**Background**

A space robotics team tests satellite and camera navigation for Moon vehicles on sand fields, often at night. It needs a battery-driven, four-wheeled test rover that carries the sensors and behaves on soil as a lunar vehicle would.

**Goals**

- Drive at 1 m/s, turn on the spot, and climb and park on a 20° sand slope.
- On firm ground, keep all four wheels down when one stands on an 80 mm stone, and pass over such a stone without touching it.
- Meet the soil with metal wheels, without rubber or air, that yield at least 8 mm under load.
- Carry 10 kg on the deck.
- Hold a 0.2 kg stereo camera (1/4-20 thread) 1.0 to 1.25 m above the ground, and aim it ±80° sideways and ±25° up and down.
- Hold two satellite antennas at least 800 mm apart, with clear sky from 15° upward.
- Drive for two hours at night on one charge, from a 48 V supply, and charge without being opened.
- Run without a tether, with a stop on the vehicle and one by radio.

**Constraints**

- Two rovers a year.
- Van space: 1,250 mm long, 1,150 wide, 1,750 high.
- 60 kg without deck load, so that four people can lift it.
- Fine, dry, abrasive sand.
- Cost aim: €40,000 each without sensors, and no more than €1,000 of tooling for any part.
- The maker is a small robotics builder with machine tools, a welding bench and printers. Nearby firms offer casting, moulding, sheet work, extrusion, forging, gear cutting, spring winding, circuit boards and coating.

---

**What the sand asks of each wheel**

My first tally of pieces comes to about 68 kg, already over the 60 kg asked. I size for what I expect to build: 78 kg with the deck load, so 78 × 9.81 / 4 = 191 N on each wheel. For bumps I take three times the resting load.

Steering four wheels would add four actuators, with their bearings and cables. I let the wheels skid instead. The track is 770 mm and the wheelbase 800 mm. With a friction of 0.7 a wheel slips at 0.7 × 191 = 134 N, so a turn on the spot can't ask more of its rim. On a 165 mm radius that is 22 N m. The 20° slope takes 78 × 9.81 × sin 20° = 262 N in all, and I allow 115 N for rolling in sand. So the turn sizes the drive.

A gearless hub motor would have to make those 22 N m itself. A 60 mm frameless motor of 0.5 N m through a 50:1 strain wave set gives 0.5 × 50 × 0.75 = 18.8 N m continuously. Four give 454 N on the slope, against the 377 N needed. In short bursts the motor could reach 52 N m, twice the gear's 25 N m rating, so the controller holds it to 6 A, or 0.6 N m. That leaves 0.6 × 50 × 0.75 = 22.5 N m, only 2% above the turn's 22 N m. At 4,000 rpm the wheel turns at 80 rpm, or 1.3 m/s on its loaded radius. A spring-applied 0.5 N m brake on the motor shaft holds 25 N m at the wheel.

All this sits in a 102 mm housing whose outer end reaches into the hub. Two angular contact bearings, back to back, have load lines that meet the axis 42 mm apart, and the wheel's middle plane falls just within that spread. The load therefore doesn't overhang the bearings. A lip seal guards them, and a felt strip closes the gap between housing and hub.

**A metal wheel that yields**

A rigid aluminium wheel is cheaper but doesn't yield. A woven wire tyre does, but needs forming tools and much handwork. I choose 32 curved leaves of 0.3 mm hard-rolled 301 between a hub and a 0.5 mm band. Flattening that band from its 162 mm radius costs about 190,000 × 0.5 / (2 × 162) = 293 MPa; twice the thickness would double it. Heat would soften the strip, so the leaves, band and tiles are riveted. Each leaf slides into slots in two side rings, and its heel bears on the band ahead of the rivets. Small tiles with grousers 19 mm long give grip.

**Keeping four wheels down**

With one wheel on an 80 mm stone, a rigid chassis lifts another. Four independent arms would solve that, but each pivot must then carry its wheel's overhang: 191 N × 131 mm = 25 N m. I join the wheels in pairs by a cross tube, where those two moments cancel.

A straight tube at hub height would pass the stone on firm ground, with 113 mm beneath it. Once the wheels sink 40 mm, its whole width would drag over the same stone. I raise the tube 147 mm on drop arms. Now only the drives and their arms beside the wheels are low, and between them lies a passage 470 mm wide.

The drop arms are 8 mm 6061 plate. In a skid turn the section just below the pushrod plate carries 25 N m from the wheel's weight and 134 N × 228 mm = 31 N m from its side force. On a section 94 mm wide that is 56,000 / (94 × 8²/6), about 56 MPa; a threefold bump gives 75 N m and about 75 MPa. The cross tube is 80 × 1.5.

Two straight lower links and two splayed upper links locate each axle, so no separate sideways link is needed. An upright damper of 164 mm on top of the tube would reach 516 mm, above the deck. The dampers therefore lie along the body's flanks, and pushrods work them through bell cranks. The levers are 136 mm to the pushrod and 85 mm to the damper. A spring of 4.5 mm wire with 12 coils gives 81,500 × 4.5⁴ / (8 × 35.5³ × 12) = 7.8 N/mm. Rubber bushes cushion both ends of the stroke, ±15° at the crank and about ±40 mm at the pushrod's foot.

**Body and gantry for two a year**

The tooling limit rules out a cast or moulded body. I weld a frame of 40 × 20 aluminium tube and lower a folded 1.5 mm tub into it, with shims in the gap. Sleeves through the tubes take the bolts' clamping force. Welded frames come out crooked, so the crank bearings sit in bolted ears, are spherical, and float at the outer end.

Sensors get moved during trials, so the deck and gantry are slotted 20 mm profile, sawn to length and bolted. A welded gantry would be lighter but needs new holes for every change. Braces run fore and aft from the deck to the uprights. Most sensor mounts and the socket console are nylon, sintered from powder, which needs no mould. The drives' shafts and housings are turned; most plates and the levers are laser-cut.

The antennas stand outside the uprights, 940 mm apart. The top lamp stands higher than they do, but midway between them. The stereo camera hangs under the middle crossbar on rubber mounts and two servos. It asks 0.2 × 9.81 × 0.058 = 0.11 N m of the tilt servo, which is rated at 1 N m.

**Power, cables and stopping**

The pack is 48 V and 20 Ah, 960 Wh. Rolling at 1 m/s takes about 190 W with losses. The computer, lamps, network, released brakes and small loads take some 120 W. That gives about three hours. A capped socket in the right flank charges the pack.

Each drive has one 9 mm hybrid cable with separately screened phases. It runs under the cross tube and loops to the body, so the axle can move. The stop button and the radio's fail-safe contact lie in series. Either one opens the contactor and takes the enable signal from the motor controllers. A green lamp that stays lit after a stop warns of a welded contactor.

**Building and servicing it**

Drives and wheels are built on the bench. The frame is welded, then gets its ears, cranks and dampers; the axles, links, pushrods and wheels follow. Battery and electronics go in from above, then the lids, deck, gantry and sensors. To reach the battery one takes off the marker plate that bridges the lids, peels the tape, unscrews and lifts the right lid and undoes four screws under the belly. A webbing loop lifts the pack out.

**Check against the brief**

- Speed: met, 1.3 m/s against 1.
- Slope: the force is there, 454 N against 377 N. The brakes hold 4 × 25 / 0.165 = 606 N against 262 N. Grip in sand is to be tested.
- Turning on the spot: not shown. The worst case of 22 N m exceeds the continuous 18.8 N m, so long turns are to be tested for heat. The controller's limit of 22.5 N m spares the gear, which is rated at 25 N m, but barely covers the turn, and the friction of 0.7 is a guess. It must be measured on the sand; if it is higher, or the motors overheat, the drives need a larger motor and gear set.
- Stone under one wheel: met. Each wheel shifts 80/4 = 20 mm, which is 14 mm at the pushrods; with the cranks 4° off mid-stroke, 40 − 11 = 29 mm is left there.
- Clearance: met, about 165 − 51 − 12 = 102 mm under the drives with the wheels loaded, over an 80 mm stone.
- Wheels: metal and airless, met. The yield is estimated at 12 mm, where 8 is asked. Yield, leaf life and the band's life at its rivet holes, which raise the 293 MPa, are to be tested on a drum.
- Deck load: met if it is spread evenly over both side rails; the cranks then rest within 4° of mid-stroke, empty or loaded. A load on one corner would use up that corner's travel. Whether the buyer can keep the load even, and clear of the stop button between the rails, is still to be asked.
- Camera: met, about 1.1 m high, ±90° and ±30°, for 1.0 to 1.25 m, ±80° and ±25°.
- Antennas: met, 940 mm apart against 800; the lamp reaches about 10° above their horizon, below the 15° line.
- Two hours a charge: about three estimated, to be tested. 48 V supply and charging closed: met.
- Tetherless running and both stops: provided; to be tested with the wheels lifted.
- Van space: met, 1,130 × 1,030 × 1,555 mm in 1,250 × 1,150 × 1,750.
- Mass: missed, about 68 kg against 60. Much of the excess is in the wheels, the price of steel leaves and tiles. Before release at least 8 kg must come out of the wheels, drive housings and gantry, and the wheels' yield and wear must be worked out anew. Until then six people lift the rover, three to a side, at 68 / 6 = 11.3 kg each. The model doesn't have this saving yet: it still shows the wheels, drive housings and gantry of the 68 kg rover.
- Sand: the seals are to be tested. The rod ends and crank bearings have none; they need boots, which aren't in the model yet.
- Cost and tooling: not costed; this must be done before release, with the bending tools for leaves and tiles. Sawn profile, bar, laser-cut sheet and powder-printed nylon serve it, because none needs a mould or pattern.

design.py (build123d, millimetres) builds the pieces and their assembly, and ends with product, the parts list, where each made piece names the folder of its shop programs. Part 1 of 5:

FILE: design.py
"""Lunar navigation test rover: four hub drives in flexible metal wheels, two portal axles on four links each
bell-crank springing, a welded body, and a profile deck with a braced sensor gantry."""
import math
from collections import defaultdict, namedtuple

from build123d import *


X, Y, Z = Vector(1, 0, 0), Vector(0, 1, 0), Vector(0, 0, 1)
ON = (Align.CENTER, Align.CENTER, Align.MIN)
UNDER = (Align.CENTER, Align.CENTER, Align.MAX)
SIDES = (-1, 1)
PITCH = {2: 0.4, 2.5: 0.45, 3: 0.5, 4: 0.7, 5: 0.8, 6: 1, 6.35: 1.27, 8: 1.25, 16: 1.5, 22: 1, 24: 1.5, 33: 1}
CLEAR = {2: 2.4, 2.5: 2.9, 3: 3.4, 4: 4.5, 5: 5.5, 6: 6.6}
CAP_HEAD = {2: (3.8, 1.5), 2.5: (4.5, 2), 3: (5.5, 2.5), 4: (7, 3), 5: (8.5, 4), 6: (10, 5)}  # ISO 4762: head, key
BUTTON_HEAD = {3: (5.7, 1.65, 2), 4: (7.6, 2.2, 2.5), 5: (9.5, 2.75, 3), 6: (10.5, 3.3, 4)}  # ISO 7380: head, height, key

# Cap screws are class 12.9 and button screws 10.9; those without a lock nut, and the bearing locknuts, go in with thread locker.

Drilling = namedtuple("Drilling", "at way d depth tapped blind sink", defaults=[0])


def polar(r, angle, centre=(0, 0)):
    return centre[0] + r * math.cos(math.radians(angle)), centre[1] + r * math.sin(math.radians(angle))


def bolt_circle(d, count, start=0, centre=(0, 0)):
    return [polar(d / 2, start + k * 360 / count, centre) for k in range(count)]


def corners(a, b, centre=(0, 0)):
    return [(centre[0] + i * a / 2, centre[1] + j * b / 2) for i in SIDES for j in SIDES]


def holes(spots, z, way, d, depth, tapped=False, blind=False):
    """Holes that enter at height z (or at their own third coordinate) and run along way."""
    return [Drilling(Vector(*spot, z) if len(spot) == 2 else Vector(*spot), way, d, depth, tapped, blind) for spot in spots]


def taps(spots, z, way, d, depth, blind=False):
    return holes(spots, z, way, d, depth, True, blind)


# ---- Running gear. Points in side view are (distance from the middle of the rover, height).
WHEEL_D, WHEEL_W, TRACK, WHEELBASE = 330, 135, 770, 800
HUB_AT = (WHEELBASE / 2, WHEEL_D / 2)
TUBE_AT = (428, 312)
CRANK_AT = (188, 311)
CRANK_TIP, CRANK_KNEE, CRANK_EYE = (308, 376), (202, 355), (184, 396)
PUSHROD_FOOT = (362, 272)
DAMPER_AT = (20, CRANK_EYE[1])
CRANK_SWING = 15
ARM_X, ARM_T, PUSH_PLATE_T = 250, 8, 10
DRIVE_X = ARM_X + ARM_T
LINK_X, DAMPER_X = 222, 383

# ---- Wheel drive
DRIVE_D, DRIVE_BORE, DRIVE_PCD = 102, 78, 88
CAP_END, CAP_FLOOR, CAP_PILOT_D, CAP_PILOT_L, SOCKET_THREAD = 16, 4, 30, 4, 16
SOCKET_BORE, SOCKET_KEYWAY, SOCKET_RECESS = 16.2, (2, 9), (23, 1)  # the keyway points the angled plug up; the lock nut lies in the recess
SHIELD_Z, SHIELD_SEAT, SHIELD_PCD = 49, 54, 69
STATOR_D, STATOR_L, STATOR_BORE, STATOR_SEAT, WINDING_L, LEAD_R = 60, 10, 43, 75, 4.5, 25.5
ROTOR_BORE, AIR_GAP = 33, 0.6
SMALL_BEARING, WHEEL_BEARING = (12, 24, 6), (35, 55, 10)  # 6901; a matched 7907 pair, back to back, whose load lines meet the axis 42 apart
PRESS = 0.01  # interference of the bearings' rings
JOURNAL_D, WHEEL_JOURNAL_D, WHEEL_SEAT_D = SMALL_BEARING[0] + PRESS, WHEEL_BEARING[0] + PRESS, WHEEL_BEARING[1] - 3 * PRESS
SLIDING_SEAT_D, WAVE_WASHER = SMALL_BEARING[1] + 0.02, (19.6, 23.6, 1)  # the rotor's front bearing is bonded, the rear one floats on the washer
ROTOR_BEARINGS_Z, WHEEL_BEARINGS_Z = (51, 81), (132, 153)
WAVE_WASHER_Z = ROTOR_BEARINGS_Z[0] - WAVE_WASHER[2]
SPLIT_Z, SPLIT_D, SPLIT_PCD, SPLIT_FLANGE = 98, 88, 79, 8
SPLINE_Z, SPLINE_D, SPLINE_W, SPLINE_PCD, SPLINE_PITCH_D = 102, 70, 7.5, 62, 50.8  # strain wave set, size 20
CUP_Z, CUP_PCD, CUP_BORE, CUP_BOSS, CUP_BOSS_T, WAVE_HUB_Z = 123.3, 24, 16, 32, 4.3, 89.8
SHIM_T = 0.2  # friction shim between the cup and the output shaft
OUTPUT_Z = CUP_Z + SHIM_T
RATIO, EFFICIENCY, MOTOR_NM, MOTOR_PEAK_NM, MOTOR_RPM = 50, 0.75, 0.5, 0.6, 4000  # the peak is the controller's limit, for the gear's 25 N m; the motor could give 1.4
NOSE_D, NOSE_END, CARRIER_T, SEAL, SEAL_Z = 68, 165, 4, (40, 52, 7), 165.5
CARRIER_NIP = 0.4  # the carrier's flange stays this far off the housing, so that its spigot clamps the outer rings
LOCKNUT_THREAD, LOCKNUT_L = 33, 7
HUB_BORE, FELT_COLLAR, FELT_GROOVE = DRIVE_D + 4, (104.5, 65, 72), (96, 66.5, 70.5)  # a felt strip keeps sand out of the hub
FLANGE_Z, FLANGE_T, FLANGE_PCD, SPIGOT_D = 182, 8, 60, 40
BRAKE_D, BRAKE_L, BRAKE_PCD = 46, 25, 40
BOARD_T, ENCODER_D, ENCODER_GAP = 1.6, 47, 4
ENCODER_Z = SHIELD_Z - BRAKE_L - ENCODER_GAP
SHAFT_TAIL, SHAFT_NOSE, MAGNET = 22.5, 101.7, (4, 3)
KEYS = {2: (45, 6, 1.8), 3: (95.5, 8, 2.7)}  # DIN 6885 width: middle, length, radius of the keyway's floor
BRAKE_SPOTS = bolt_circle(BRAKE_PCD, 3, 30)
CAP_SPOTS = bolt_circle(DRIVE_PCD, 2, 90)
SHIELD_SPOTS, LEAD_SPOTS, LEAD_SLOT = bolt_circle(SHIELD_PCD, 3, 30), bolt_circle(52, 2), 14

# Turned sections: (diameter, z) or (diameter, z, chamfer)
O_RING_GROOVE = (75.6, 18, 20)
CAP_SECTION = [(SOCKET_BORE, -CAP_PILOT_L), (CAP_PILOT_D, -CAP_PILOT_L, 0.5), (CAP_PILOT_D, 0), (DRIVE_D, 0, 0.5), (DRIVE_D, CAP_END, 0.5),
               (DRIVE_BORE - 0.08, CAP_END), (DRIVE_BORE - 0.08, 23, 0.8), (70, 23, 0.5), (70, CAP_FLOOR),
               (SOCKET_RECESS[0], CAP_FLOOR, 0.5), SOCKET_RECESS, (SOCKET_BORE, SOCKET_RECESS[1])]
CAP_HOLES = holes(bolt_circle(DRIVE_PCD, 6), 0, Z, CLEAR[5], CAP_END) + holes(CAP_SPOTS, 0, Z, CLEAR[4], CAP_END) + holes(CAP_SPOTS, 0, Z, 8, 4.5, blind=True)
MOTOR_HOUSING_SECTION = [(DRIVE_BORE, CAP_END, 1), (DRIVE_D, CAP_END, 0.5), (DRIVE_D, FELT_COLLAR[1]), (*FELT_COLLAR[:2], 0.3), (*FELT_COLLAR[::2], 0.5),
                         (SPLIT_D, FELT_COLLAR[2]), (SPLIT_D, SPLIT_Z, 0.5), (SPLINE_D + 0.02, SPLIT_Z, 0.5),
                         (SPLINE_D + 0.02, 89), (20, 89), (20, 87), (SLIDING_SEAT_D, 87), (SLIDING_SEAT_D, ROTOR_BEARINGS_Z[1], 0.5), (58, ROTOR_BEARINGS_Z[1]), (58, STATOR_SEAT), (STATOR_D + 0.05, STATOR_SEAT),
                         (STATOR_D + 0.05, SHIELD_SEAT, 0.5), (DRIVE_BORE, SHIELD_SEAT)]
MOTOR_HOUSING_WAIST = (68, 73, 83)
MOTOR_HOUSING_HOLES = (taps(bolt_circle(DRIVE_PCD, 6), CAP_END, Z, 5, 13, True) + taps(CAP_SPOTS, CAP_END, Z, 4, 10, True)
                       + taps(SHIELD_SPOTS, SHIELD_SEAT, Z, 4, 9, True) + taps(bolt_circle(SPLIT_PCD, 6, 15), SPLIT_Z, -Z, 4, 10, True))
SHIELD_SECTION = [(19, SHIELD_Z), (77, SHIELD_Z, 0.5), (77, SHIELD_SEAT, 0.5), (STATOR_D, SHIELD_SEAT), (STATOR_D, 57, 0.5), (SLIDING_SEAT_D, 57, 0.5),
                  (SLIDING_SEAT_D, WAVE_WASHER_Z), (19, WAVE_WASHER_Z)]
SHIELD_HOLES = (holes(SHIELD_SPOTS, SHIELD_Z, Z, CLEAR[4], 5) + taps(BRAKE_SPOTS, SHIELD_Z, Z, 3, 8)
                + [h._replace(sink=LEAD_SLOT + 1.5) for z, way in ((SHIELD_Z, Z), (57, -Z)) for h in holes(LEAD_SPOTS, z, way, LEAD_SLOT, 8)])  # for the sleeved phase and Hall leads
ROTOR_SHAFT_SECTION = [(0, SHAFT_TAIL + MAGNET[1]), (MAGNET[0] + 0.1, SHAFT_TAIL + MAGNET[1]), (MAGNET[0] + 0.1, SHAFT_TAIL), (5.98, SHAFT_TAIL, 0.3),
                       (5.98, 49.5), (JOURNAL_D, 49.5, 0.5), (JOURNAL_D, 57), (15, 57), (15, 63),
                       (ROTOR_BORE - 0.04, 63, 0.5), (ROTOR_BORE - 0.04, 77), (36, 77), (36, 79, 0.3), (15, 79), (15, ROTOR_BEARINGS_Z[1]),
                       (JOURNAL_D, ROTOR_BEARINGS_Z[1]), (JOURNAL_D, WAVE_HUB_Z, 0.3),
                       (8.98, WAVE_HUB_Z), (8.98, SHAFT_NOSE, 0.5), (0, SHAFT_NOSE)]
ROTOR_SHAFT_HOLES = taps([(0, 0)], SHAFT_NOSE, -Z, 3, 8, True)
BEARING_HOUSING_SECTION = [(SPLINE_D + 0.02, SPLIT_Z, 0.5), (SPLIT_D, SPLIT_Z, 0.5), (SPLIT_D, SPLIT_Z + SPLIT_FLANGE, 0.5), (NOSE_D, SPLIT_Z + SPLIT_FLANGE),
                           (NOSE_D, NOSE_END - CARRIER_NIP, 0.5), (WHEEL_SEAT_D, NOSE_END - CARRIER_NIP, 0.5), (WHEEL_SEAT_D, WHEEL_BEARINGS_Z[0]), (49, WHEEL_BEARINGS_Z[0]),
                           (49, 126), (53, 126), (53, SPLINE_Z, 0.5), (SPLINE_D + 0.02, SPLINE_Z)]
BEARING_HOUSING_HOLES = (holes(bolt_circle(SPLIT_PCD, 6, 15), SPLIT_Z, Z, CLEAR[4], SPLIT_FLANGE) + taps(bolt_circle(SPLINE_PCD, 12), SPLINE_Z, Z, 3, 10, True)
                         + taps(bolt_circle(SPLINE_PCD, 6), NOSE_END - CARRIER_NIP, -Z, 3, 8, True))
CARRIER_SECTION = [(49, 163), (54.92, 163, 0.5), (54.92, NOSE_END), (NOSE_D, NOSE_END, 0.3), (NOSE_D, NOSE_END + CARRIER_T, 0.3), (56, NOSE_END + CARRIER_T),
                   (56, 172.5, 0.3), (SEAL[1], 172.5, 0.5), (SEAL[1], SEAL_Z), (49, SEAL_Z)]
CARRIER_HOLES = holes(bolt_circle(SPLINE_PCD, 6), NOSE_END + CARRIER_T, -Z, CLEAR[3], CARRIER_T)
THREAD_RELIEF = (LOCKNUT_THREAD - 1.4, 130.5, 132.5)
OUTPUT_SECTION = [(0, 120), (CUP_BORE - 0.02, 120, 0.5), (CUP_BORE - 0.02, OUTPUT_Z), (LOCKNUT_THREAD, OUTPUT_Z, 0.7), (LOCKNUT_THREAD, THREAD_RELIEF[2]),
                  (WHEEL_JOURNAL_D, THREAD_RELIEF[2], 0.5), (WHEEL_JOURNAL_D, 163), (SEAL[0], 163, 0.8), (SEAL[0], FLANGE_Z - FLANGE_T),
                  (72, FLANGE_Z - FLANGE_T, 0.5), (72, FLANGE_Z, 0.5), (SPIGOT_D - 0.15, FLANGE_Z), (SPIGOT_D - 0.15, 186, 0.8), (28, 186), (28, 138), (0, 138)]
OUTPUT_HOLES = taps(bolt_circle(CUP_PCD, 8), OUTPUT_Z, Z, 3, 7, True) + taps(bolt_circle(FLANGE_PCD, 6), FLANGE_Z, -Z, 6, FLANGE_T)
SPACER_L = WHEEL_BEARINGS_Z[1] - WHEEL_BEARINGS_Z[0] - WHEEL_BEARING[2]
INNER_SPACER_SECTION = [(35.2, 0, 0.3), (39, 0, 0.3), (39, SPACER_L, 0.3), (35.2, SPACER_L, 0.3)]
OUTER_SPACER_SECTION = [(51, 0, 0.3), (54.8, 0, 0.3), (54.8, SPACER_L, 0.3), (51, SPACER_L, 0.3)]
CUP_WASHER_T = 2

# ---- Wheel, on the drive's axis
TREAD_Z = TRACK / 2 - DRIVE_X
RING_D, RING_T, RING_PCD, RING_SPAN, HUB_WAIST = 172, 4, 122, 116, 110
RINGS_Z = (TREAD_Z - RING_SPAN / 2, TREAD_Z + RING_SPAN / 2)
HUB_END = RINGS_Z[1] + RING_T
HUB_GROOVE = (HUB_WAIST, RINGS_Z[0] + 8, RINGS_Z[1] - 8)
HUB_SECTION = [(HUB_BORE, RINGS_Z[0] - RING_T, 1), (HUB_WAIST, RINGS_Z[0] - RING_T, 0.5), (HUB_WAIST, RINGS_Z[0]), (130, RINGS_Z[0], 0.5), (130, RINGS_Z[1], 0.5),
               (HUB_WAIST, RINGS_Z[1]), (HUB_WAIST, HUB_END, 0.5), (SPIGOT_D, HUB_END, 0.5), (SPIGOT_D, FLANGE_Z, 0.8), (HUB_BORE, FLANGE_Z)]
HUB_HOLES = (holes(bolt_circle(FLANGE_PCD, 6), HUB_END, -Z, CLEAR[6], HUB_END - FLANGE_Z)
             + taps(bolt_circle(RING_PCD, 6), RINGS_Z[0], Z, 4, 8) + taps(bolt_circle(RING_PCD, 6), RINGS_Z[1], -Z, 4, 8))
LEAVES, LEAF_T, LEAF_ROOT, LEAF_LEG, LEAF_FOLD, LEAF_RISE, LEAF_LEAD_IN = 32, 0.3, 73, 7, 2, 84, 1.5
LEAF_R, HEEL_R, LEAF_LAND, LEAF_FOOT, LEAF_RIVETS_AT = 64, 20, 0.5, 19, 13
LEAF_W = RING_SPAN - 0.4
LEAF_WINDOW, LEAF_WINDOW_AT = (64, 56, 20), 42  # chord, width and corner radius; degrees up the blade
ROOT_SLOT, BLADE_SLIT = 2 * (LEAF_FOLD + LEAF_T) + 0.2, 3
BAND_T, BAND_GAP, SPLICE_L, TILE_T, GROUSER_H = 0.5, 0.6, 54, 0.5, 3
TREAD_EDGE_R = 0.2  # where a hand takes the wheel: the band's rims, the tile rows' ends and trailing edges, and the grousers' tips
BAND_R = WHEEL_D / 2 - GROUSER_H
LEAF_REACH = BAND_R - BAND_T - LEAF_T / 2


def leaf_sweep():
    """The degrees through which a blade bends, and the bearing of its heel, which meets the band on a tangent."""
    centre, throw = math.hypot(LEAF_RISE, LEAF_R), math.hypot(LEAF_R - HEEL_R, LEAF_LAND)
    toward = math.degrees(math.atan2(LEAF_R, LEAF_RISE) - math.acos(((LEAF_REACH - HEEL_R) ** 2 - centre ** 2 - throw ** 2) / (2 * centre * throw)))
    x, y = polar(throw, toward, (LEAF_RISE, LEAF_R))
    return 90 + toward - math.degrees(math.asin(LEAF_LAND / throw)), math.degrees(math.atan2(y, x))


LEAF_SWEEP, HEEL_ANGLE = leaf_sweep()
FOOT_ANGLE = HEEL_ANGLE + math.degrees(LEAF_RIVETS_AT / LEAF_REACH)
# Bent strips: straights, and bends as (inner radius, degrees to the left)
LEAF_PATH = [LEAF_LEG, (LEAF_FOLD, -180), LEAF_RISE - LEAF_ROOT, (LEAF_R - LEAF_T / 2, LEAF_SWEEP), LEAF_LAND, (HEEL_R - LEAF_T / 2, 90 + HEEL_ANGLE - LEAF_SWEEP), LEAF_LAND,
             (BAND_R - 12, math.degrees(LEAF_FOOT / (BAND_R - 12)))]
LEAF_STRIP = (LEAF_PATH, LEAF_T, (LEAF_ROOT + LEAF_LEG, -2 * LEAF_FOLD - LEAF_T), 180, Plane.XY)
TILE_ROWS, TILES_ACROSS, TILE_SLANT, TILE_L, GROUSER_L, TILE_HOLE, ROSETTE_D = 48, 6, 25, 15, 19, 2, 7
TILE_W, ROW_PITCH = WHEEL_W / TILES_ACROSS, 360 / TILE_ROWS
TREAD_RIVET, RIVET_HOLE = (3, 6.3, 1), 3.1  # ISO 15983: shank, head, height of the head
# A row is riveted a quarter of a pitch behind or ahead of its middle. Rows count from the band's seam: two in three share their rivets with a leaf's foot,
# and the third is riveted beside the leaves; four rivets hold each end of the band to the splice.
EDGE_LANE, FOOT_LANES = WHEEL_W / 2 - 5, (2 * TILE_W, TILE_W)
RIVET_LANES = list(zip((1, -1, 1), (EDGE_LANE, *FOOT_LANES)))
RIVET_LINES = [(row, (row + k / 4) * ROW_PITCH, lane) for row in range(-1, TILE_ROWS - 1) for k, lane in (RIVET_LANES[::2] if row < 0 else [RIVET_LANES[row % 3]])]
SPLICED_ROWS, SEAM_ANGLE = (-1, 0, 1), FOOT_ANGLE + 180 / LEAVES
GAP_ANGLE, SPLICE_ANGLE = math.degrees(BAND_GAP / BAND_R), math.degrees(SPLICE_L / BAND_R)
# Inner radius, start and sweep in degrees, rivets
TREAD_STRIPS = {"Tread band": (BAND_R - BAND_T, GAP_ANGLE / 2, 360 - GAP_ANGLE, RIVET_LINES),
                "Band splice": (BAND_R, -SPLICE_ANGLE / 2, SPLICE_ANGLE, [line for line in RIVET_LINES if line[0] in SPLICED_ROWS])}
COVER_H, COVER_SPOTS = 10, bolt_circle(152, 8, 4)
COVER_SECTION = [(0, HUB_END + COVER_H - 1.5), (145, HUB_END + COVER_H - 1.5), (145, HUB_END, 0.5), (RING_D, HUB_END, 0.5), (RING_D, HUB_END + COVER_H, 6), (0, HUB_END + COVER_H)]
COVER_HOLES = holes(COVER_SPOTS, HUB_END + COVER_H, -Z, CLEAR[3], COVER_H) + holes(COVER_SPOTS, HUB_END + COVER_H, -Z, 6, 2, blind=True)

# ---- Axles and links
TUBE_D, TUBE_WALL, FITTING_D, FITTING_L, FITTING_FLAT = 80, 1.5, 84, 42, 39.5
FITTING_BORE, FITTING_PCD = 60, 70
FITTING_SPOTS = bolt_circle(FITTING_PCD, 4, 45)
FLAT_SPREAD, FLAT_MIDDLE = 55, 170  # the two clevis flats lie either side of a line that points at the body
FITTING_SECTION = [(FITTING_BORE, -FITTING_L - 14, 0.5), (76.8, -FITTING_L - 14, 1), (76.8, -FITTING_L), (FITTING_D, -FITTING_L, 0.5), (FITTING_D, 0, 0.5), (CAP_PILOT_D, 0),
                   (CAP_PILOT_D, CAP_PILOT_L, 0.5), (20, CAP_PILOT_L), (20, -4), (FITTING_BORE, -4)]
FITTING_HOLES = taps(FITTING_SPOTS, 0, -Z, 6, 14, True) + [
    hole for s in SIDES for hole in taps([polar(FITTING_FLAT, s * FLAT_SPREAD)], LINK_X - ARM_X, -Vector(*polar(1, s * FLAT_SPREAD)), 6, 10)]
TUBE_SPOTS = bolt_circle(FITTING_PCD, 4, FLAT_MIDDLE + 45, TUBE_AT)
ARM_SPOTS = bolt_circle(DRIVE_PCD, 6, 90, HUB_AT)
ARM_OUTLINE = [(470, 354, 8), (386, 354, 8), (386, 270, 60), (349, 195, 60), (349, 114, 50), (451, 114, 50), (451, 195, 60), (470, 270, 60)]
ARM_HOLES = holes(ARM_SPOTS, ARM_T / 2, -Z, CLEAR[5], ARM_T) + holes(TUBE_SPOTS, ARM_T / 2, -Z, CLEAR[6], ARM_T)
PUSH_PLATE_OUTLINE = [(470, 354, 8), (348, 354, 6), (348, 262, 12), (400, 228, 10), (459, 228, 8), (470, 270, 60)]
PUSH_PLATE_WINDOW = [(359, 343, 5), (359, 286, 5), (378, 300, 5), (378, 343, 5)]
PUSH_PLATE_HOLES = holes(TUBE_SPOTS, PUSH_PLATE_T / 2, -Z, CLEAR[6], PUSH_PLATE_T) + taps([PUSHROD_FOOT], PUSH_PLATE_T / 2, -Z, 6, PUSH_PLATE_T)
BALL_D, BALL_W, EYE_D, EYE_W, ROD_END_L, ROD_END_FREE, LINK_D = 12.7, 13, 20, 6.75, 36, 22, 12  # M6 rod end
CLEVIS_W, CLEVIS_RISE, CLEVIS_FLOOR, CLEVIS_CHEEKS = 18, 18, 4, (4.5, 7.5)
CLEVIS_PIN, CLEVIS_PIN_AT, CLEVIS_PIN_OUT = (4, 10), (BALL_W + CLEVIS_CHEEKS[1]) / 2, 4  # a spring pin aims the clevis and takes the link's shear
CLEVIS_HOLES = (holes([(0, -BALL_W / 2 - CLEVIS_CHEEKS[0], CLEVIS_RISE)], 0, Y, 6.1, CLEVIS_CHEEKS[0])
                + taps([(0, BALL_W / 2 + CLEVIS_CHEEKS[1], CLEVIS_RISE)], 0, -Y, 6, CLEVIS_CHEEKS[1]) + holes([(0, 0)], 0, Z, 6.2, CLEVIS_FLOOR)
                + holes([(0, CLEVIS_PIN_AT)], 0, Z, CLEVIS_PIN[0], CLEVIS_PIN[1] - CLEVIS_PIN_OUT, blind=True))
PUSHROD_X = DRIVE_X + PUSH_PLATE_T + BALL_W / 2

# ---- Body
RAIL_W, RAIL_H, RAIL_WALL, TOP_RAIL_WALL = 20, 40, 2, 3
BODY_END, BODY_SIDE, SILL_SIDE, SILL_Z, BODY_TOP, BELLY_Z, TUB_T = 172, 355, 398, 275, 425, 222, 1.5
FRAME_END, FRAME_SIDE, TOP_RAIL_Z, FLOOR_Z = BODY_END - RAIL_W, BODY_SIDE - RAIL_W, BODY_TOP - RAIL_H / 2, BELLY_Z + TUB_T
TUB_PLAY, TUB_SHIM = 1.6, 36  # the tub is this much shorter and narrower than the frame's opening; shims, picked to suit, fill the gap at the welds
TUB_END, TUB_SIDE = FRAME_END - TUB_PLAY / 2, FRAME_SIDE - TUB_PLAY / 2
TUB_PASS = {CLEAR[5]: 11, CLEAR[6]: 17}  # heads and nuts pass through the tub and bear on the frame's sleeves
PILLAR_L = TOP_RAIL_Z - SILL_Z - RAIL_H
TUB_BEND = 2
TUB_PATH = [BODY_TOP - FLOOR_Z - TUB_BEND, (TUB_BEND, 90), 2 * (TUB_END - TUB_T - TUB_BEND), (TUB_BEND, 90), BODY_TOP - FLOOR_Z - TUB_BEND]
TUB_STRIP = (TUB_PATH, TUB_T, (TUB_T / 2 - TUB_END, BODY_TOP), -90, Plane.YZ)
GLAND_X, GLAND_Z, ISOLATOR_AT, PANEL_HOLE, PANEL_THREAD_L = 78, 240, (-292, TUB_END, 362), 22.3, 14
CHARGE_AT, CHARGE_THREAD_L, CHARGE_DEPTH = (86, 317), 7, 14  # under a dust cap in the right flank
FOIL_T, PATCHES = 0.15, {"Small foil patch": (40, [(0, 363), (0, 308)]), "Large foil patch": (60, [(-89, 335)])}  # side, places on the right flank
VEE_T, VEE_BASE, VEE_WING, VEE_BEND, VEE_Z, VEE_SCREWS_Z, VEE_EYE = 4, 24, 38, 5, (304, 390), (318, 358), (26, 378)
VEE_PATH = [VEE_WING, (VEE_BEND, 45), VEE_BASE, (VEE_BEND, 45), VEE_WING]
OUTER_EAR_T, INNER_EAR_T, INNER_EAR_X = 8, 10, 251
OUTER_EAR_SPOTS, INNER_EAR_SCREWS_Z = [(116, SILL_Z - 6), (138, SILL_Z + 4)], (SILL_Z - 10, SILL_Z + 10)
OUTER_EAR_OUTLINE = [(92, 255, 4), (168, 255, 6), (206, 300, 10), (206, 329, 8), (160, 329, 10)]
INNER_EAR_OUTLINE = [(BODY_END, 256, 2), (194, 256, 4), (218, 294, 8), (197, 344, 8), (BODY_END, 344, 10)]
INNER_EAR_HOLES = taps([(BODY_END, z, 0) for z in INNER_EAR_SCREWS_Z], 0, X, 5, 11, True)
LEVER_HUB_R, LEVER_TIP_R, LEVER_T, FORK_GAP = 14, 10, 3, BALL_W
# The crank runs in spherical bearings, which take up the welded frame's errors: the inner one locates it, and it floats in the outer one
PIVOT_BEARING, PIVOT_BALL_D, PIVOT_SEAT_L, CRANK_FLOAT = (12, 22, 10, 7), 18, 6, 1.5  # GE12: bore, diameter, widths of the inner and outer ring
PIVOT_SEAT_D, PIVOT_JOURNAL_D, PIVOT_SUNK = PIVOT_BEARING[1] - 2 * PRESS, PIVOT_BEARING[0] - 0.05, PIVOT_SEAT_L - PIVOT_BEARING[3] / 2
PIVOTS_X = (INNER_EAR_X + INNER_EAR_T / 2 - PIVOT_SUNK, SILL_SIDE + PIVOT_SUNK)
CRANK_D, CRANK_X, CRANK_JOURNAL_L = 16, PIVOTS_X[0] + PIVOT_BEARING[2] / 2, PIVOT_BEARING[2] + CRANK_FLOAT
CRANK_L = PIVOTS_X[1] - PIVOTS_X[0] - CRANK_JOURNAL_L
CRANK_SECTION = [(8, -CRANK_JOURNAL_L), (PIVOT_JOURNAL_D, -CRANK_JOURNAL_L, 0.5), (PIVOT_JOURNAL_D, 0), (CRANK_D, 0, 0.5), (CRANK_D, CRANK_L, 0.5), (PIVOT_JOURNAL_D, CRANK_L),
                 (PIVOT_JOURNAL_D, CRANK_L + CRANK_JOURNAL_L, 0.5), (8, CRANK_L + CRANK_JOURNAL_L)]
# A flat from each end clocks a pair of levers, and its end stops the first of them
CRANK_FLAT, CRANK_FLATS = 7, ((0, PUSHROD_X + FORK_GAP / 2 + LEVER_T - CRANK_X), (DAMPER_X - FORK_GAP / 2 - LEVER_T - CRANK_X, CRANK_L))
FORK_SPACER_SECTION = [(CRANK_D + 0.2, 0, 0.3), (19, 0, 0.3), (19, FORK_GAP, 0.3), (CRANK_D + 0.2, FORK_GAP, 0.3)]
# 7.8 N/mm and 187 N as fitted: the cranks rest within 4 degrees of mid-stroke, empty or with the deck load; the threaded collar trims each corner
DAMPER_L, DAMPER_EYE_W, SPRING_D, SPRING_WIRE, SPRING_SEATS, SPRING_FREE, SPRING_COILS = CRANK_EYE[0] - DAMPER_AT[0], 12.8, 40, 4.5, (24, 138), 138, 12
DAMPER_D, DAMPER_ROD_D, DAMPER_THREAD, DAMPER_NOSE = 24, 8, (12, 44), 96
SPRING_PILOT_D, SPRING_PILOT_L, COLLAR_T = SPRING_D - 2 * SPRING_WIRE - 0.6, 3, 5
COLLAR_HOLES = taps([(0, 0)], SPRING_SEATS[0] - COLLAR_T, Z, DAMPER_D, COLLAR_T + SPRING_PILOT_L)
# Rubber bushes on the rod cushion bump from 9 degrees and droop from 12.5; each is squeezed by a third at the end of the stroke
BUMP_BUSH, REBOUND_BUSH, REBOUND_POCKET = (DAMPER_ROD_D, 24, 26), (DAMPER_ROD_D + 0.4, 14, 9.5), (16.5, 6)
DAMPER_MOUNT_SCREWS = [(s * 6, DAMPER_AT[1]) for s in SIDES]
DAMPER_MOUNT_L, DAMPER_MOUNT_H, DAMPER_MOUNT_OUT = 62, 24, DAMPER_X + DAMPER_EYE_W / 2 + 5 - BODY_SIDE
DAMPER_MOUNT_HOLES = (taps([(y, 0, 0) for y, _ in DAMPER_MOUNT_SCREWS], 0, Y, 5, 11, True) + holes([(s * DAMPER_AT[0], DAMPER_MOUNT_OUT, 0) for s in SIDES], 0, -Y, 6.1, 5)
                      + taps([(s * DAMPER_AT[0], DAMPER_MOUNT_OUT - 5 - DAMPER_EYE_W, 0) for s in SIDES], 0, -Y, 6, 15, True))
PISTON = (50, 60)
KEYHOLE_RING_HOLES = taps(COVER_SPOTS, RING_T, -Z, 3, RING_T)
GROUSER_PATH = [0.5, (TILE_T, 90), GROUSER_H - 2 * TILE_T - 0.5]
LONG_LEVER_HOLES, SHORT_LEVER_HOLES = (holes([eye], LEVER_T / 2, -Z, 6.1, LEVER_T) for eye in (CRANK_TIP, CRANK_EYE))
OUTER_EAR_HOLES = holes(OUTER_EAR_SPOTS, OUTER_EAR_T / 2, -Z, CLEAR[6], OUTER_EAR_T)
VEE_KNEE = polar(VEE_BEND + VEE_T / 2, -45, (VEE_BASE / 2, VEE_BEND + VEE_T))
VEE_STRIP = (VEE_PATH, VEE_T, polar(VEE_WING, 135, (-VEE_KNEE[0], VEE_KNEE[1])), -45, Plane.XY.offset(VEE_Z[0]))
WASHER_M6 = (6.4, 12, 1.6)  # ISO 7089: under the upper links' balls, and under the lamps' screws
VEE_FACE, VEE_BALL = (polar(out, 135, polar(VEE_EYE[0], 45, VEE_KNEE)) for out in (VEE_T / 2, (VEE_T + BALL_W) / 2 + WASHER_M6[2]))
VEE_HOLES = holes([(0, 0, z) for z in VEE_SCREWS_Z], 0, Y, CLEAR[6], VEE_T) + [
    hole for s in SIDES for hole in holes([(s * VEE_FACE[0], VEE_FACE[1])], VEE_EYE[1], Vector(s, -1, 0).normalized(), 6.2, VEE_T)]
# Ball centres (across, from the middle, height), on the body's side and on the axle
LINKS = {"Lower link": ((LINK_X, BODY_END + CLEVIS_RISE, SILL_Z), (LINK_X, *polar(FITTING_FLAT + CLEVIS_RISE, FLAT_MIDDLE + FLAT_SPREAD, TUBE_AT))),
         "Upper link": ((VEE_BALL[0], BODY_END + VEE_BALL[1], VEE_EYE[1]), (LINK_X, *polar(FITTING_FLAT + CLEVIS_RISE, FLAT_MIDDLE - FLAT_SPREAD, TUBE_AT))),
         "Pushrod": ((PUSHROD_X, *CRANK_TIP), (PUSHROD_X, *PUSHROD_FOOT))}
UPPER_SPAN = Vector(LINKS["Upper link"][1]) - Vector(LINKS["Upper link"][0])
UPPER_SKEW = math.degrees(math.atan2(UPPER_SPAN.X, UPPER_SPAN.dot(Vector(0, *polar(1, FLAT_MIDDLE - FLAT_SPREAD - 90)))))
# Each flat has the pin's hole for a lower and for an upper clevis, so that one fitting serves both sides
FITTING_HOLES += [hole for s in SIDES for along, aside in (polar(CLEVIS_PIN_AT, skew) for skew in (0, UPPER_SKEW))
                  for hole in holes([polar(aside, s * (FLAT_SPREAD - 90), polar(FITTING_FLAT, s * FLAT_SPREAD))], LINK_X - ARM_X + along,
                                    -Vector(*polar(1, s * FLAT_SPREAD)), CLEVIS_PIN[0], CLEVIS_PIN_OUT + 0.3, blind=True)]
SILL_PIN_HOLES = holes([(s * (LINK_X + CLEVIS_PIN_AT), -RAIL_W / 2) for s in SIDES], 0, Y, CLEVIS_PIN[0], RAIL_WALL)
SILL_VENT = holes([(0, -RAIL_W / 2)], 0, Y, 5, RAIL_WALL)
SILL_SCREWS = [(s * INNER_EAR_X, z, CLEAR[5]) for s in SIDES for z in INNER_EAR_SCREWS_Z] + [(s * LINK_X, SILL_Z, CLEAR[6]) for s in SIDES]
TUB_WALL_HOLES = [(x, z, TUB_PASS[d]) for x, z, d in SILL_SCREWS + [(0, z, CLEAR[6]) for z in VEE_SCREWS_Z]] + [(s * GLAND_X, GLAND_Z, 16.3) for s in SIDES]
LID_SCREWS_X, LID_SCREW_Y = (-320, -160, -30, 30, 160, 320), FRAME_END + RAIL_W / 2
PILLAR_Z = (SILL_Z + TOP_RAIL_Z) / 2
SLEEVES = {CLEAR[5]: ("Small crush sleeve", 6, 10), CLEAR[6]: ("Large crush sleeve", 7, 12)}  # bore and diameter, where a bolt crosses a tube
RIVET_NUT_D, RIVET_NUT_HEAD, RIVET_NUT_L, RIVET_NUT_THREAD = 6, 8, 10, 4.5
RIVET_NUT_HOLES = [h._replace(sink=RIVET_NUT_HEAD) for h in holes([(x, 0) for x in LID_SCREWS_X], RAIL_H / 2, -Z, RIVET_NUT_D, TOP_RAIL_WALL)]


def cross_holes(spots):
    """A sleeve's seat in both walls, with a chamfer for its weld."""
    return [hole._replace(sink=hole.d + 1.6) for x, z, d in spots for s in SIDES for hole in holes([(x, s * RAIL_W / 2, z)], 0, -Y * s, SLEEVES[d][2] + 0.2, RAIL_WALL)]


BODY_TUBES = {"End sill": (2 * SILL_SIDE, RAIL_WALL, cross_holes((x, z - SILL_Z, d) for x, z, d in SILL_SCREWS)),
              "Side sill": (2 * FRAME_END, RAIL_WALL, cross_holes((s * u, z - SILL_Z, CLEAR[6]) for s in SIDES for u, z in OUTER_EAR_SPOTS) + SILL_VENT),
              "Top end rail": (2 * BODY_SIDE, TOP_RAIL_WALL, RIVET_NUT_HOLES),
              "Top side rail": (2 * FRAME_END, RAIL_WALL, cross_holes((y, z - TOP_RAIL_Z, CLEAR[5]) for y, z in DAMPER_MOUNT_SCREWS)),
              "Corner pillar": (PILLAR_L, RAIL_WALL, []),
              "Centre pillar": (PILLAR_L, RAIL_WALL, cross_holes((z - PILLAR_Z, 0, CLEAR[6]) for z in VEE_SCREWS_Z))}
SHELF_T, MARKER_T, LID_T, LID_LAP, LID_HOLE = 5, 4, 2, 4, 5
SHELF_X, LID_X = FRAME_SIDE + LID_LAP + 2, (0.5, FRAME_SIDE + LID_LAP)
LID_TOP, LID_END = BODY_TOP + LID_T, BODY_END - 1

# ---- Deck and gantry, of 20 mm profile with a 6 mm slot
CELL, CORE_D, LIP, SLOT_DEPTH = 20, 4.2, 1.8, 6
SLOT_HALF = [(3.1, 0), (3.1, LIP), (5.5, LIP), (5.5, 3.4), (2.9, SLOT_DEPTH)]  # half width, depth
UPRIGHT_X, UPRIGHT_Y, DECK_END, DECK_TOP, GANTRY_TOP = 415, -150, 360, 500, 1450
DECK_Z, INSIDE_X = DECK_TOP - CELL, UPRIGHT_X - CELL / 2
LOW_BAR_Z, MID_BAR_Z, TOP_BAR_Z = 960, 1240, GANTRY_TOP - CELL / 2
UPRIGHT_BREAK = 0.3  # on the edges of its open top end
PIVOT_RISE = 15
BRACES = {"Front brace": ((CELL / 2 - DECK_END, DECK_TOP + PIVOT_RISE), (UPRIGHT_Y - CELL - PIVOT_RISE, 1005)),
          "Rear brace": ((DECK_END - CELL / 2, DECK_TOP + PIVOT_RISE), (UPRIGHT_Y + CELL + PIVOT_RISE, 1260))}
# Cells, length, ends that are tapped M5
PROFILES = {"Deck post": (2, DECK_TOP - 2 * CELL - BODY_TOP - SHELF_T, 1), "Deck side rail": (2, 2 * DECK_END, 0), "Cross rail": (2, 2 * INSIDE_X, 0),
            "Upright": (2, GANTRY_TOP - DECK_TOP, 0), "Low crossbar": (1, 2 * INSIDE_X, 0), "Camera bar": (1, 128, 2),
            **{name: (1, math.dist(*ends) - 2 * PIVOT_RISE, 2) for name, ends in BRACES.items()}}
# An end cap's round peg places it; the other is a diamond peg, which grips across the rail only and leaves the pitch of the cores free
END_CAP_T, PEG_D, PEG_L, PEG_LAND, PEG_WAIST, PEG_LEAD_IN = 3, CORE_D + 0.04, 6, 1, 3.4, 0.4
POST_SCREWS = [(UPRIGHT_X, s * UPRIGHT_Y + k * CELL / 2) for s in SIDES for k in SIDES]
BRACKETS = {"Corner bracket": (28, 18), "Small bracket": (20, 13)}  # leg, screw from the corner
GUSSET_LEG, GUSSET_T, GUSSET_PITCH = 143, 3, 28
GUSSET_SPOTS = [(CELL / 2 + k * GUSSET_PITCH, CELL / 2) for k in range(5)] + [(CELL / 2, CELL / 2 + k * GUSSET_PITCH) for k in range(1, 5)]
STRAP_W, STRAP_T, STRAP_LAND, LEAD_D, LOOM_D = 15, 1.2, 6.5, 3.5, 6.8
# Width and depth of the profile, the cables' diameter, and how far they lie from the middle of its face
STRAPS = {"Brace strap": (CELL, CELL, LOOM_D, STRAP_LAND), "Bar strap": (CELL, CELL, LEAD_D, STRAP_LAND), "Rail strap": (CELL, 2 * CELL, LOOM_D, STRAP_LAND),
          "Top strap": (CELL, 2 * CELL, LEAD_D, STRAP_LAND), "Loom strap": (2 * CELL, CELL, LOOM_D, 0), "Lead strap": (2 * CELL, CELL, LEAD_D, 0)}
FRONT_STRAPS_X, REAR_STRAPS_X = {-1: (-178, -143), 1: (212, 157, 135, 113)}, {-1: (-340, -266, -38), 1: (308, 215, 121, 39)}
UPRIGHT_STRAPS_Z, BRACE_STRAPS, LOW_STRAPS_X, TOP_STRAP_X, SIDE_STRAP_Y = {-1: (858, 562), 1: (1094, 858, 562)}, (805, 690, 470, 30), (-66, -335), 199, -213
TUBE_STRAPS_X, DRIVE_CABLE_D, TIE_MOUNT_H = (-38, 0, 42), 9, 4.5

# ---- Sensors
MOUNT_WALL = 5
ANTENNA_X, ANTENNA_Z, ANTENNA_SCREWS = 470, 1456, [(-33, 0), (33, 0)]
ANTENNA_MOUNT_SCREWS = corners(CELL, 28, (0, -44))
LAMP_X, LAMP_SIZE, LAMP_HEAD_H, LAMP_SEAT, LAMP_SCREW_SEAT = 324, 43, 50, 12, 6
LAMP_PLATE_SCREWS = [(-30, -CELL / 2), (30, CELL / 2)]
LAMP_SEAT_HOLES = holes([(0, 0)], 0, Z, 13, LAMP_SCREW_SEAT) + holes([(0, 0)], 0, Z, CLEAR[6], LAMP_SEAT)
LAMP_HEAD_HOLES = taps([(0, 0)], 0, Z, 6, 11) + taps([(11.5, 0)], 18, -X, 4, 7)
LAMP_HOLES = WHIP_HOLES = taps([(0, 0)], 0, Z, 6.35, 7)  # 1/4 inch
DEPTH_MOUNT_SCREWS = [(s * 20, 0) for s in SIDES]
TILT_BAR_Z, TILT_BAR_ANGLE, TILT_POST_X = 529, 30, 89
DEPTH_CAMERA_SCREWS = [(s * 37.5, -20, 0) for s in SIDES]
DEPTH_CAMERA_HOLES = taps(DEPTH_CAMERA_SCREWS, 0, -Y, 4, 7)
MARKER_OUTLINE = [(-40, -146, 4), (-40, -180, 10), (-27, -218, 4), (27, -218, 4), (40, -180, 10), (40, -146, 4)]
CLIPS_X = (-312, 320)
ACCESS_POINT_AT, ACCESS_POINT = 570, (46, 27, 205)  # up the brace; width, depth, length
WHIP_CLIP_X, WHIP_BRACE_AT, WHIP_RISE = -286, 780, 16

# ---- Camera head, about the pan axis
HEAD_PLATE_T, HEAD_MOUNT_H, HEAD_MOUNTS, HEAD_SCREWS = 3, 20, corners(64, 56), [(-14, -CELL / 2), (14, CELL / 2)]
HEAD_MOUNT_HOLES = taps([(0, 0)], 0, Z, 3, 6) + taps([(0, 0)], HEAD_MOUNT_H, -Z, 3, 6)
HEAD_PLATE_Z = MID_BAR_Z - CELL / 2 - HEAD_PLATE_T
PAN_PLATE_Z = HEAD_PLATE_Z - HEAD_MOUNT_H - HEAD_PLATE_T
SERVO_W, SERVO_H, SERVO_SPAN, SERVO_PORT_Y, HORN_T = 28.5, 34, (-11.25, 35.25), 18, 2
SERVO_SPOTS, HORN_SPOTS = corners(22, 40, (0, 12)), bolt_circle(16, 4, 45)
SERVO_HOLES = (taps(SERVO_SPOTS, SERVO_H / 2, -Z, 2.5, 4, True) + taps(SERVO_SPOTS, -SERVO_H / 2, Z, 2.5, 4, True) + taps([(0, 0)], SERVO_H / 2 + HORN_T, -Z, 3, 7, True))
HORN_HOLES = taps(HORN_SPOTS, -SERVO_H / 2 - HORN_T, Z, 2, 4)
YOKE_Z, TILT_Z = PAN_PLATE_Z - SERVO_H - HORN_T, 1122
CAMERA, CAMERA_BACK, CAMERA_DROP = (180, 35, 32), -40, 5
CAMERA_FOOT = -CAMERA_DROP - CAMERA[2] / 2
CAMERA_HOLES = taps([(0, CAMERA_BACK - 14)], CAMERA_FOOT, Z, 6.35, 7, True) + taps([(15, CAMERA_BACK - 14)], CAMERA_FOOT, Z, 3, 6, True)  # 1/4-20 tripod thread
PAN_RANGE, TILT_RANGE, IDLER_BEARING = 90, 30, (3, 10, 4)
IDLER_SEAT = holes([(SERVO_H / 2 + HORN_T + IDLER_BEARING[2], 0, 0)], 0, -X, IDLER_BEARING[1] + 0.02, IDLER_BEARING[2])

# ---- On the lids
CONSOLE_X, CONSOLE_Y, CONSOLE_H, CONSOLE_WALL = -64, (-138, 150), 53, 3
CONSOLE_SECTION = [(-105, 0), (-6, 0), (-6, 10), (-42, CONSOLE_H), (-86, CONSOLE_H)]
CONSOLE_SCREWS, CONSOLE_SEAT, CONSOLE_SEAM = [(x, y) for x in (-84, -15) for y in (CONSOLE_Y[0] + 6, CONSOLE_Y[1] - 6)], 12, (38, 0.8)
CONSOLE_SLOPE = Vector(CONSOLE_SECTION[3][0] - CONSOLE_SECTION[2][0], 0, CONSOLE_H - CONSOLE_SECTION[2][1]).normalized()
DRIVE_LAMP_AT, SPARE_PORTS, LAMP_HOLE = (-108, 30), [(y, 40) for y in (22, -6, -34)], 16.4  # along the console, up its slope
MODULE_W, MODULE_L = 36, 62
MODULES = {"Positioning receiver": 106, "Radio modem": 38, "Network switch": -30}
MODULE_PLUGS = {"Positioning receiver": ("JST PH 4", 4.8, 10.2), "Radio modem": ("JST PH 6", 4.8, 14.2), "Network switch": ("Micro-Fit 2x1", 7.2, 7.2)}  # no two are alike
MODULE_HOLES = taps([(0, s * 25) for s in SIDES], 0, Z, 3, 8, True)
PORTS_Y, OUTLET_AT, PILOT_AT, PANEL_DEPTH, DECK_PLUG_H = (-14, 14), (-62, -114), (-68, -80), 32, 54
STOP_AT, RESET_AT, HANDLE_SPOTS = (40, -102), (40, -60), [(140, -66), (140, 66)]
COMPUTER_AT, COMPUTER = (260, 2), (144, 146, 78)
COMPUTER_SCREWS = corners(100, 100)
COMPUTER_HOLES, HANDLE_HOLES = taps(COMPUTER_SCREWS, 0, Z, 4, 10), taps([(0, y) for _, y in HANDLE_SPOTS], 0, Z, 6, 12)
RJ45_JACK, USB_C = (11.9, 6.8), (8.4, 2.6)
COMPUTER_PORTS = {"power": (-48, 18.2, 10), "network": (-14, *RJ45_JACK), "stereo": (16, *USB_C), "depth": (44, *USB_C)}  # x, width, height
DECK_BOARD_AT, DECK_BOARD, STANDOFF_H, GROMMET_AT, GROMMET_HOLE = (62, 95), (76, 64), 8, (-155, 31), 8
DECK_BOARD_SCREWS = corners(DECK_BOARD[0] - 9, DECK_BOARD[1] - 9)
LID_HOLES = {1: [(*STOP_AT, PANEL_HOLE), (*RESET_AT, PANEL_HOLE)] + [(*spot, CLEAR[6]) for spot in HANDLE_SPOTS]
                + [(COMPUTER_AT[0] + x, COMPUTER_AT[1] + y, CLEAR[4]) for x, y in COMPUTER_SCREWS]
                + [(DECK_BOARD_AT[0] + x, DECK_BOARD_AT[1] + y, CLEAR[3]) for x, y in DECK_BOARD_SCREWS],
             -1: [(*GROMMET_AT, GROMMET_HOLE)] + [(*spot, CLEAR[4]) for spot in CONSOLE_SCREWS]
                 + [(CONSOLE_X, y + h.at.Y, CLEAR[3]) for y in MODULES.values() for h in MODULE_HOLES]}
LID_WINDOWS = {1: [], -1: [(CONSOLE_X, y, 22, 30) for y in MODULES.values()] + [(CONSOLE_X + 9, (OUTLET_AT[1] + PILOT_AT[1]) / 2, 46, 58)]}

# ---- Inside the tub
BATTERY_X, BATTERY, TRAY_T, MAT_T, HOOPS_Y, HOOP_W = -228, (156, 260, 115), 1.5, 3, (-85, 85), 25
BATTERY_Z = FLOOR_Z + TRAY_T + MAT_T - 0.9  # each hoop squeezes a foam mat under the pack
HOOP_SCREWS_X = [s * (BATTERY[0] / 2 + 14) for s in SIDES]
HOOP_LEG = BATTERY_Z + BATTERY[2] - FLOOR_Z - 2 * TRAY_T - 2 * TUB_BEND
HOOP_PATH = [18, (TUB_BEND, 90), HOOP_LEG, (TUB_BEND, -90), BATTERY[0] + 0.4 - 2 * TUB_BEND, (TUB_BEND, -90), HOOP_LEG, (TUB_BEND, 90), 18]
TRAY_PATH, TRAY_W = [22, (TUB_BEND, 90), BATTERY[1] + 0.6 - 2 * TUB_BEND, (TUB_BEND, 90), 22], BATTERY[0] + 44
TRAY_STRIP = (TRAY_PATH, TRAY_T, (-TRAY_PATH[2] / 2 - TUB_BEND - TRAY_T / 2, TRAY_PATH[0] + TUB_BEND + TRAY_T), -90, Plane.YZ)
HOOP_STRIP = (HOOP_PATH, TRAY_T, (-HOOP_PATH[4] / 2 - 2 * TUB_BEND - TRAY_T - HOOP_PATH[0], TRAY_T / 2), 0, Plane.XZ)
HEAT_PLATE_X, HEAT_PLATE_Y, HEAT_PLATE_T = (-124, 328), 132, 4
HEAT_PLATE_SCREWS = [(x, s * 122) for x in (-112, 120, 316) for s in SIDES]
UNITS_Z = FLOOR_Z + HEAT_PLATE_T
# Cases with a screw flange at each end: size, places
UNITS = {"Motor controller": ((66, 52, 26), corners(2 * GLAND_X, 60)), "Converter 12 V": ((96, 50, 26), [(235, -92)]), "Converter 5 V": ((50, 40, 20), [(175, 92)]),
         "Inertial unit": ((28, 36, 20), [(0, 0)]), "Main fuse": ((44, 20, 12), [(0, 100)]), "Contactor": ((40, 40, 48), [(284, 92)]),
         "Brake chopper": ((60, 36, 24), [(0, -108)])}
STUD_X, SOCKET_RISE, CONTROLLER_PORTS_X, BATTERY_PORT_Z, CLINCH_HOLE = 12, GLAND_Z - UNITS_Z, (-16, 16), 90, 5.4
BATTERY_PORT_Y, CHARGE_PORT, LOOP_W, LOOP_SLACK = 30, (-45, -45), 25, 40
DRIVE_PORTS = {"phases": (-16, 12, 5.8, 6), "feedback": (12, 19.2, 7.2, 6)}  # in a controller's face: place, width, height, depth
STUDDED, STUD_D, STUD_L, RING_TERMINAL_T = ("Main fuse", "Contactor"), 5, 9, 0.8
STUD_THREADS = {name: [(STUD_D, UNITS[name][0][2], UNITS[name][0][2] + STUD_L, s * STUD_X) for s in SIDES] for name in STUDDED}
HOOP_HOLES = holes([(x, 0) for x in HOOP_SCREWS_X], 0, Z, CLINCH_HOLE, TRAY_T)
STANDOFF_HOLES = taps([(0, 0)], STANDOFF_H, -Z, 3, 6)
POWER_BOARD_AT, POWER_BOARD = (232, 0), (160, 100)
HEAT_PLATE_WINDOWS = [(POWER_BOARD_AT, (130, 70)), *[(at, (56, 52)) for at in corners(152, 176)], ((146, -88), (36, 52)), ((230, 88), (30, 52))]
POWER_BOARD_SCREWS = [(i * (POWER_BOARD[0] / 2 - 5), j * (POWER_BOARD[1] / 2 - 5)) for i in (-1, 0, 1) for j in SIDES]

TUB_FLOOR_HOLES = [(BATTERY_X + x, y, CLEAR[4]) for x in HOOP_SCREWS_X for y in HOOPS_Y] + [(*spot, CLEAR[4]) for spot in HEAT_PLATE_SCREWS]


def unit_screws(name, at=(0, 0)):
    return [(at[0] + s * (UNITS[name][0][0] / 2 + 5), at[1]) for s in SIDES]


HEAT_PLATE_HOLES = (taps(HEAT_PLATE_SCREWS, HEAT_PLATE_T, -Z, 4, HEAT_PLATE_T)
                    + taps([spot for name in UNITS for at in UNITS[name][1] for spot in unit_screws(name, at)]
                           + [(POWER_BOARD_AT[0] + x, POWER_BOARD_AT[1] + y) for x, y in POWER_BOARD_SCREWS], HEAT_PLATE_T, -Z, 3, HEAT_PLATE_T))


# ==== Features that many pieces share

def outline(points, plane=Plane.XY):
    """A polygon; a third number rounds that corner."""
    with BuildSketch(plane) as sketch:
        with BuildLine():
            Polyline(*[p[:2] for p in points], close=True)
        make_face()
        for p in points:
            if len(p) == 3:
                fillet(sketch.vertices().sort_by_distance((p[0], p[1], 0))[0], p[2])
    return sketch.sketch


def half_section(section):
    """A turned section as (radius, z) corners, with its chamfers."""
    points, result = [Vector(p[0] / 2, p[1]) for p in section], []
    for k, (given, p) in enumerate(zip(section, points)):
        near = [p + (q - p).normalized() * given[2] for q in (points[k - 1], points[(k + 1) % len(points)])] if len(given) == 3 else [p]
        result += [(q.X, q.Y) for q in near]
    return result


def turn(section, mode=Mode.ADD):
    revolve(outline(half_section(section), Plane.XZ), Axis.Z, mode=mode)


def ring(bore, d, z0, z1, mode=Mode.ADD):
    turn([(bore, z0), (d, z0), (d, z1), (bore, z1)], mode)


def groove(d, z0, z1):
    ring(d, d + 40, z0, z1, Mode.SUBTRACT)


def block(xs, ys, zs, mode=Mode.ADD):
    with Locations((sum(xs) / 2, sum(ys) / 2, sum(zs) / 2)):
        Box(abs(xs[1] - xs[0]), abs(ys[1] - ys[0]), abs(zs[1] - zs[0]), mode=mode)


def facing(at, way, across=None):
    """A place whose z points along way, and whose x along across."""
    return Plane(origin=at, z_dir=way, x_dir=across).location


def rod(at, way, d, length, mode=Mode.ADD):
    with Locations(facing(at, way)):
        Cylinder(d / 2, length, align=ON, mode=mode)


def drill(drillings):
    """Plain and tapped holes; a blind thread is drilled three pitches deeper."""
    for h in drillings:
        rod(h.at, h.way, h.d, h.depth, Mode.SUBTRACT)
        if h.sink:
            with Locations(facing(h.at, h.way)):
                Cone(h.sink / 2, h.d / 2, (h.sink - h.d) / 2, align=ON, mode=Mode.SUBTRACT)
        if h.tapped and h.blind:
            core, deep = h.d - PITCH[h.d], h.depth + 3 * PITCH[h.d]
            rod(h.at, h.way, core, deep, Mode.SUBTRACT)
            with Locations(facing(h.at + h.way * deep, h.way)):
                Cone(core / 2, 0, 0.3 * core, align=ON, mode=Mode.SUBTRACT)


def strip_marks(path, t, start, heading):
    """Points and headings on the middle line of a bent strip, leg by leg."""
    at, marks = start, []
    for leg in path:
        if isinstance(leg, tuple):
            hand = math.copysign(90, leg[1])
            centre = polar(leg[0] + t / 2, heading + hand, at)
            marks.append([(polar(leg[0] + t / 2, heading - hand + f * leg[1], centre), heading + f * leg[1]) for f in (0, 0.5, 1)])
        else:
            marks.append([(at, heading), (polar(leg, heading, at), heading)])
        at, heading = marks[-1][-1]
    return marks


def strip(path, t, start, heading, plane):
    marks = strip_marks(path, t, start, heading)
    with BuildSketch(plane) as sketch:
        with BuildLine():
            for mark in marks:
                for s in SIDES:
                    (Line if len(mark) == 2 else ThreePointArc)(*[polar(t / 2, a + s * 90, p) for p, a in mark])
            for p, a in (marks[0][0], marks[-1][-1]):
                Line(polar(t / 2, a - 90, p), polar(t / 2, a + 90, p))
        make_face()
    return sketch.sketch


def lever_outline(*eyes):
    """Discs (centre, radius), each joined to the next by its tangents."""
    with BuildSketch() as sketch:
        for (a, ra), (b, rb) in zip(eyes, eyes[1:]):
            along = math.degrees(math.atan2(b[1] - a[1], b[0] - a[0]))
            off = math.degrees(math.acos((ra - rb) / math.dist(a, b)))
            Polygon(polar(ra, along - off, a), polar(rb, along - off, b), polar(rb, along + off, b), polar(ra, along + off, a), align=None)
        for centre, r in eyes:
            with Locations(centre):
                Circle(r)
    return sketch.sketch


def hexagon(flats, z0, z1, mode=Mode.ADD):
    extrude(outline(bolt_circle(flats / math.cos(math.pi / 6), 6), Plane.XY.offset(z0)), z1 - z0, dir=Z, mode=mode)


# ==== Standard parts

def make_cap_screw(d, length):
    head, key = CAP_HEAD[d]
    with BuildPart() as screw:
        turn([(0, -length), (d, -length), (d, 0), (head, 0), (head, d, 0.1 * d), (0, d)])
        hexagon(key, 0.45 * d, d, Mode.SUBTRACT)
    return screw.part


def make_button_screw(d, length):
    head, high, key = BUTTON_HEAD[d]
    with BuildPart() as screw:
        turn([(0, -length), (d, -length), (d, 0), (head, 0), (0.9 * head, 0.4 * high), (0.5 * head, high), (0, high)])
        hexagon(key, 0.3 * high, high, Mode.SUBTRACT)
    return screw.part


def make_nut(d, flats, high, collar=0):
    with BuildPart() as nut:
        hexagon(flats, 0, high)
        if collar:
            Cylinder(0.45 * flats, high + collar, align=ON)
        Hole(d / 2)
    return nut.part


def make_sleeve(bore, d, length):
    with BuildPart() as sleeve:
        ring(bore, d, 0, length)
    return sleeve.part


def raceway(land, width):
    """The deep groove, by which the balls hold one ring in the other."""
    return [(land, 0.3 * width), (land - 0.2 * width, 0.4 * width), (land - 0.2 * width, 0.6 * width), (land, 0.7 * width)]


def make_inner_ring(bore, d, width):
    land = bore + 0.32 * (d - bore)
    with BuildPart() as inner:
        turn([(bore, 0), (land, 0), *raceway(land, width), (land, width), (bore, width)])
    return inner.part


def make_outer_ring(bore, d, width):
    race, rim = bore + 0.32 * (d - bore) + 0.1, d - 0.32 * (d - bore)
    with BuildPart() as outer:
        turn([(race, 0.3), (rim, 0.3), (rim, 0), (d, 0, 0.3), (d, width, 0.3), (rim, width), (rim, width - 0.3), (race, width - 0.3), *raceway(race, width)[::-1]])
    return outer.part


def make_key(width):
    with BuildPart() as key:
        with BuildSketch():
            SlotOverall(KEYS[width][1], width)
        extrude(amount=width)
    return key.part


def make_spring_pin():
    d, length = CLEVIS_PIN
    with BuildPart() as pin:
        turn([(d - 1.6, 0), (d + 0.04, 0, 0.4), (d + 0.04, length, 0.4), (d - 1.6, length)])
        block((0, d), (-0.15, 0.15), (0, length), Mode.SUBTRACT)
    return pin.part


def make_pivot_ball():
    bore, _, wide, _ = PIVOT_BEARING
    with BuildPart() as ball:
        Sphere(PIVOT_BALL_D / 2)
        Box(PIVOT_BALL_D + 2, PIVOT_BALL_D + 2, wide, mode=Mode.INTERSECT)
        Hole(bore / 2)
    return ball.part


def make_pivot_race():
    _, d, _, wide = PIVOT_BEARING
    with BuildPart() as race:
        turn([(0, -wide / 2), (d, -wide / 2, 0.3), (d, wide / 2, 0.3), (0, wide / 2)])
        Sphere(PIVOT_BALL_D / 2 + 0.03, mode=Mode.SUBTRACT)
    return race.part


def make_o_ring():
    with BuildPart() as seal:
        Torus((75 + 1.5) / 2, 1.5 / 2)
    return seal.part


def make_lip_seal():
    bore, d, wide = SEAL
    with BuildPart() as seal:
        turn([(d - 4, 0), (d, 0, 0.5), (d, wide), (bore + 1, wide), (bore + 2, 4), (bore, 2), (bore + 2, 1), (bore + 5, 1), (bore + 5, wide - 2), (d - 4, wide - 2)])
    return seal.part


def make_felt_seal():
    with BuildPart() as felt:
        ring(FELT_GROOVE[0], HUB_BORE + 0.6, *FELT_GROOVE[1:])
    return felt.part


def make_bearing_locknut():
    with BuildPart() as nut:
        turn([(LOCKNUT_THREAD, 0), (45, 0, 0.5), (45, LOCKNUT_L, 2), (LOCKNUT_THREAD, LOCKNUT_L)])
        with Locations(*bolt_circle(39, 4)):
            Cylinder(1.5, 4, align=ON, mode=Mode.SUBTRACT)
    return nut.part


def make_cable_gland():
    with BuildPart() as gland:
        turn([(0, -8), (16, -8), (16, 5.5), (21, 5.5), (21, 25, 3), (0, 25)])
        hexagon(19, 0, 3.5)
        rod((0, 0, -9), Z, DRIVE_CABLE_D + 0.4, 35, Mode.SUBTRACT)
    return gland.part
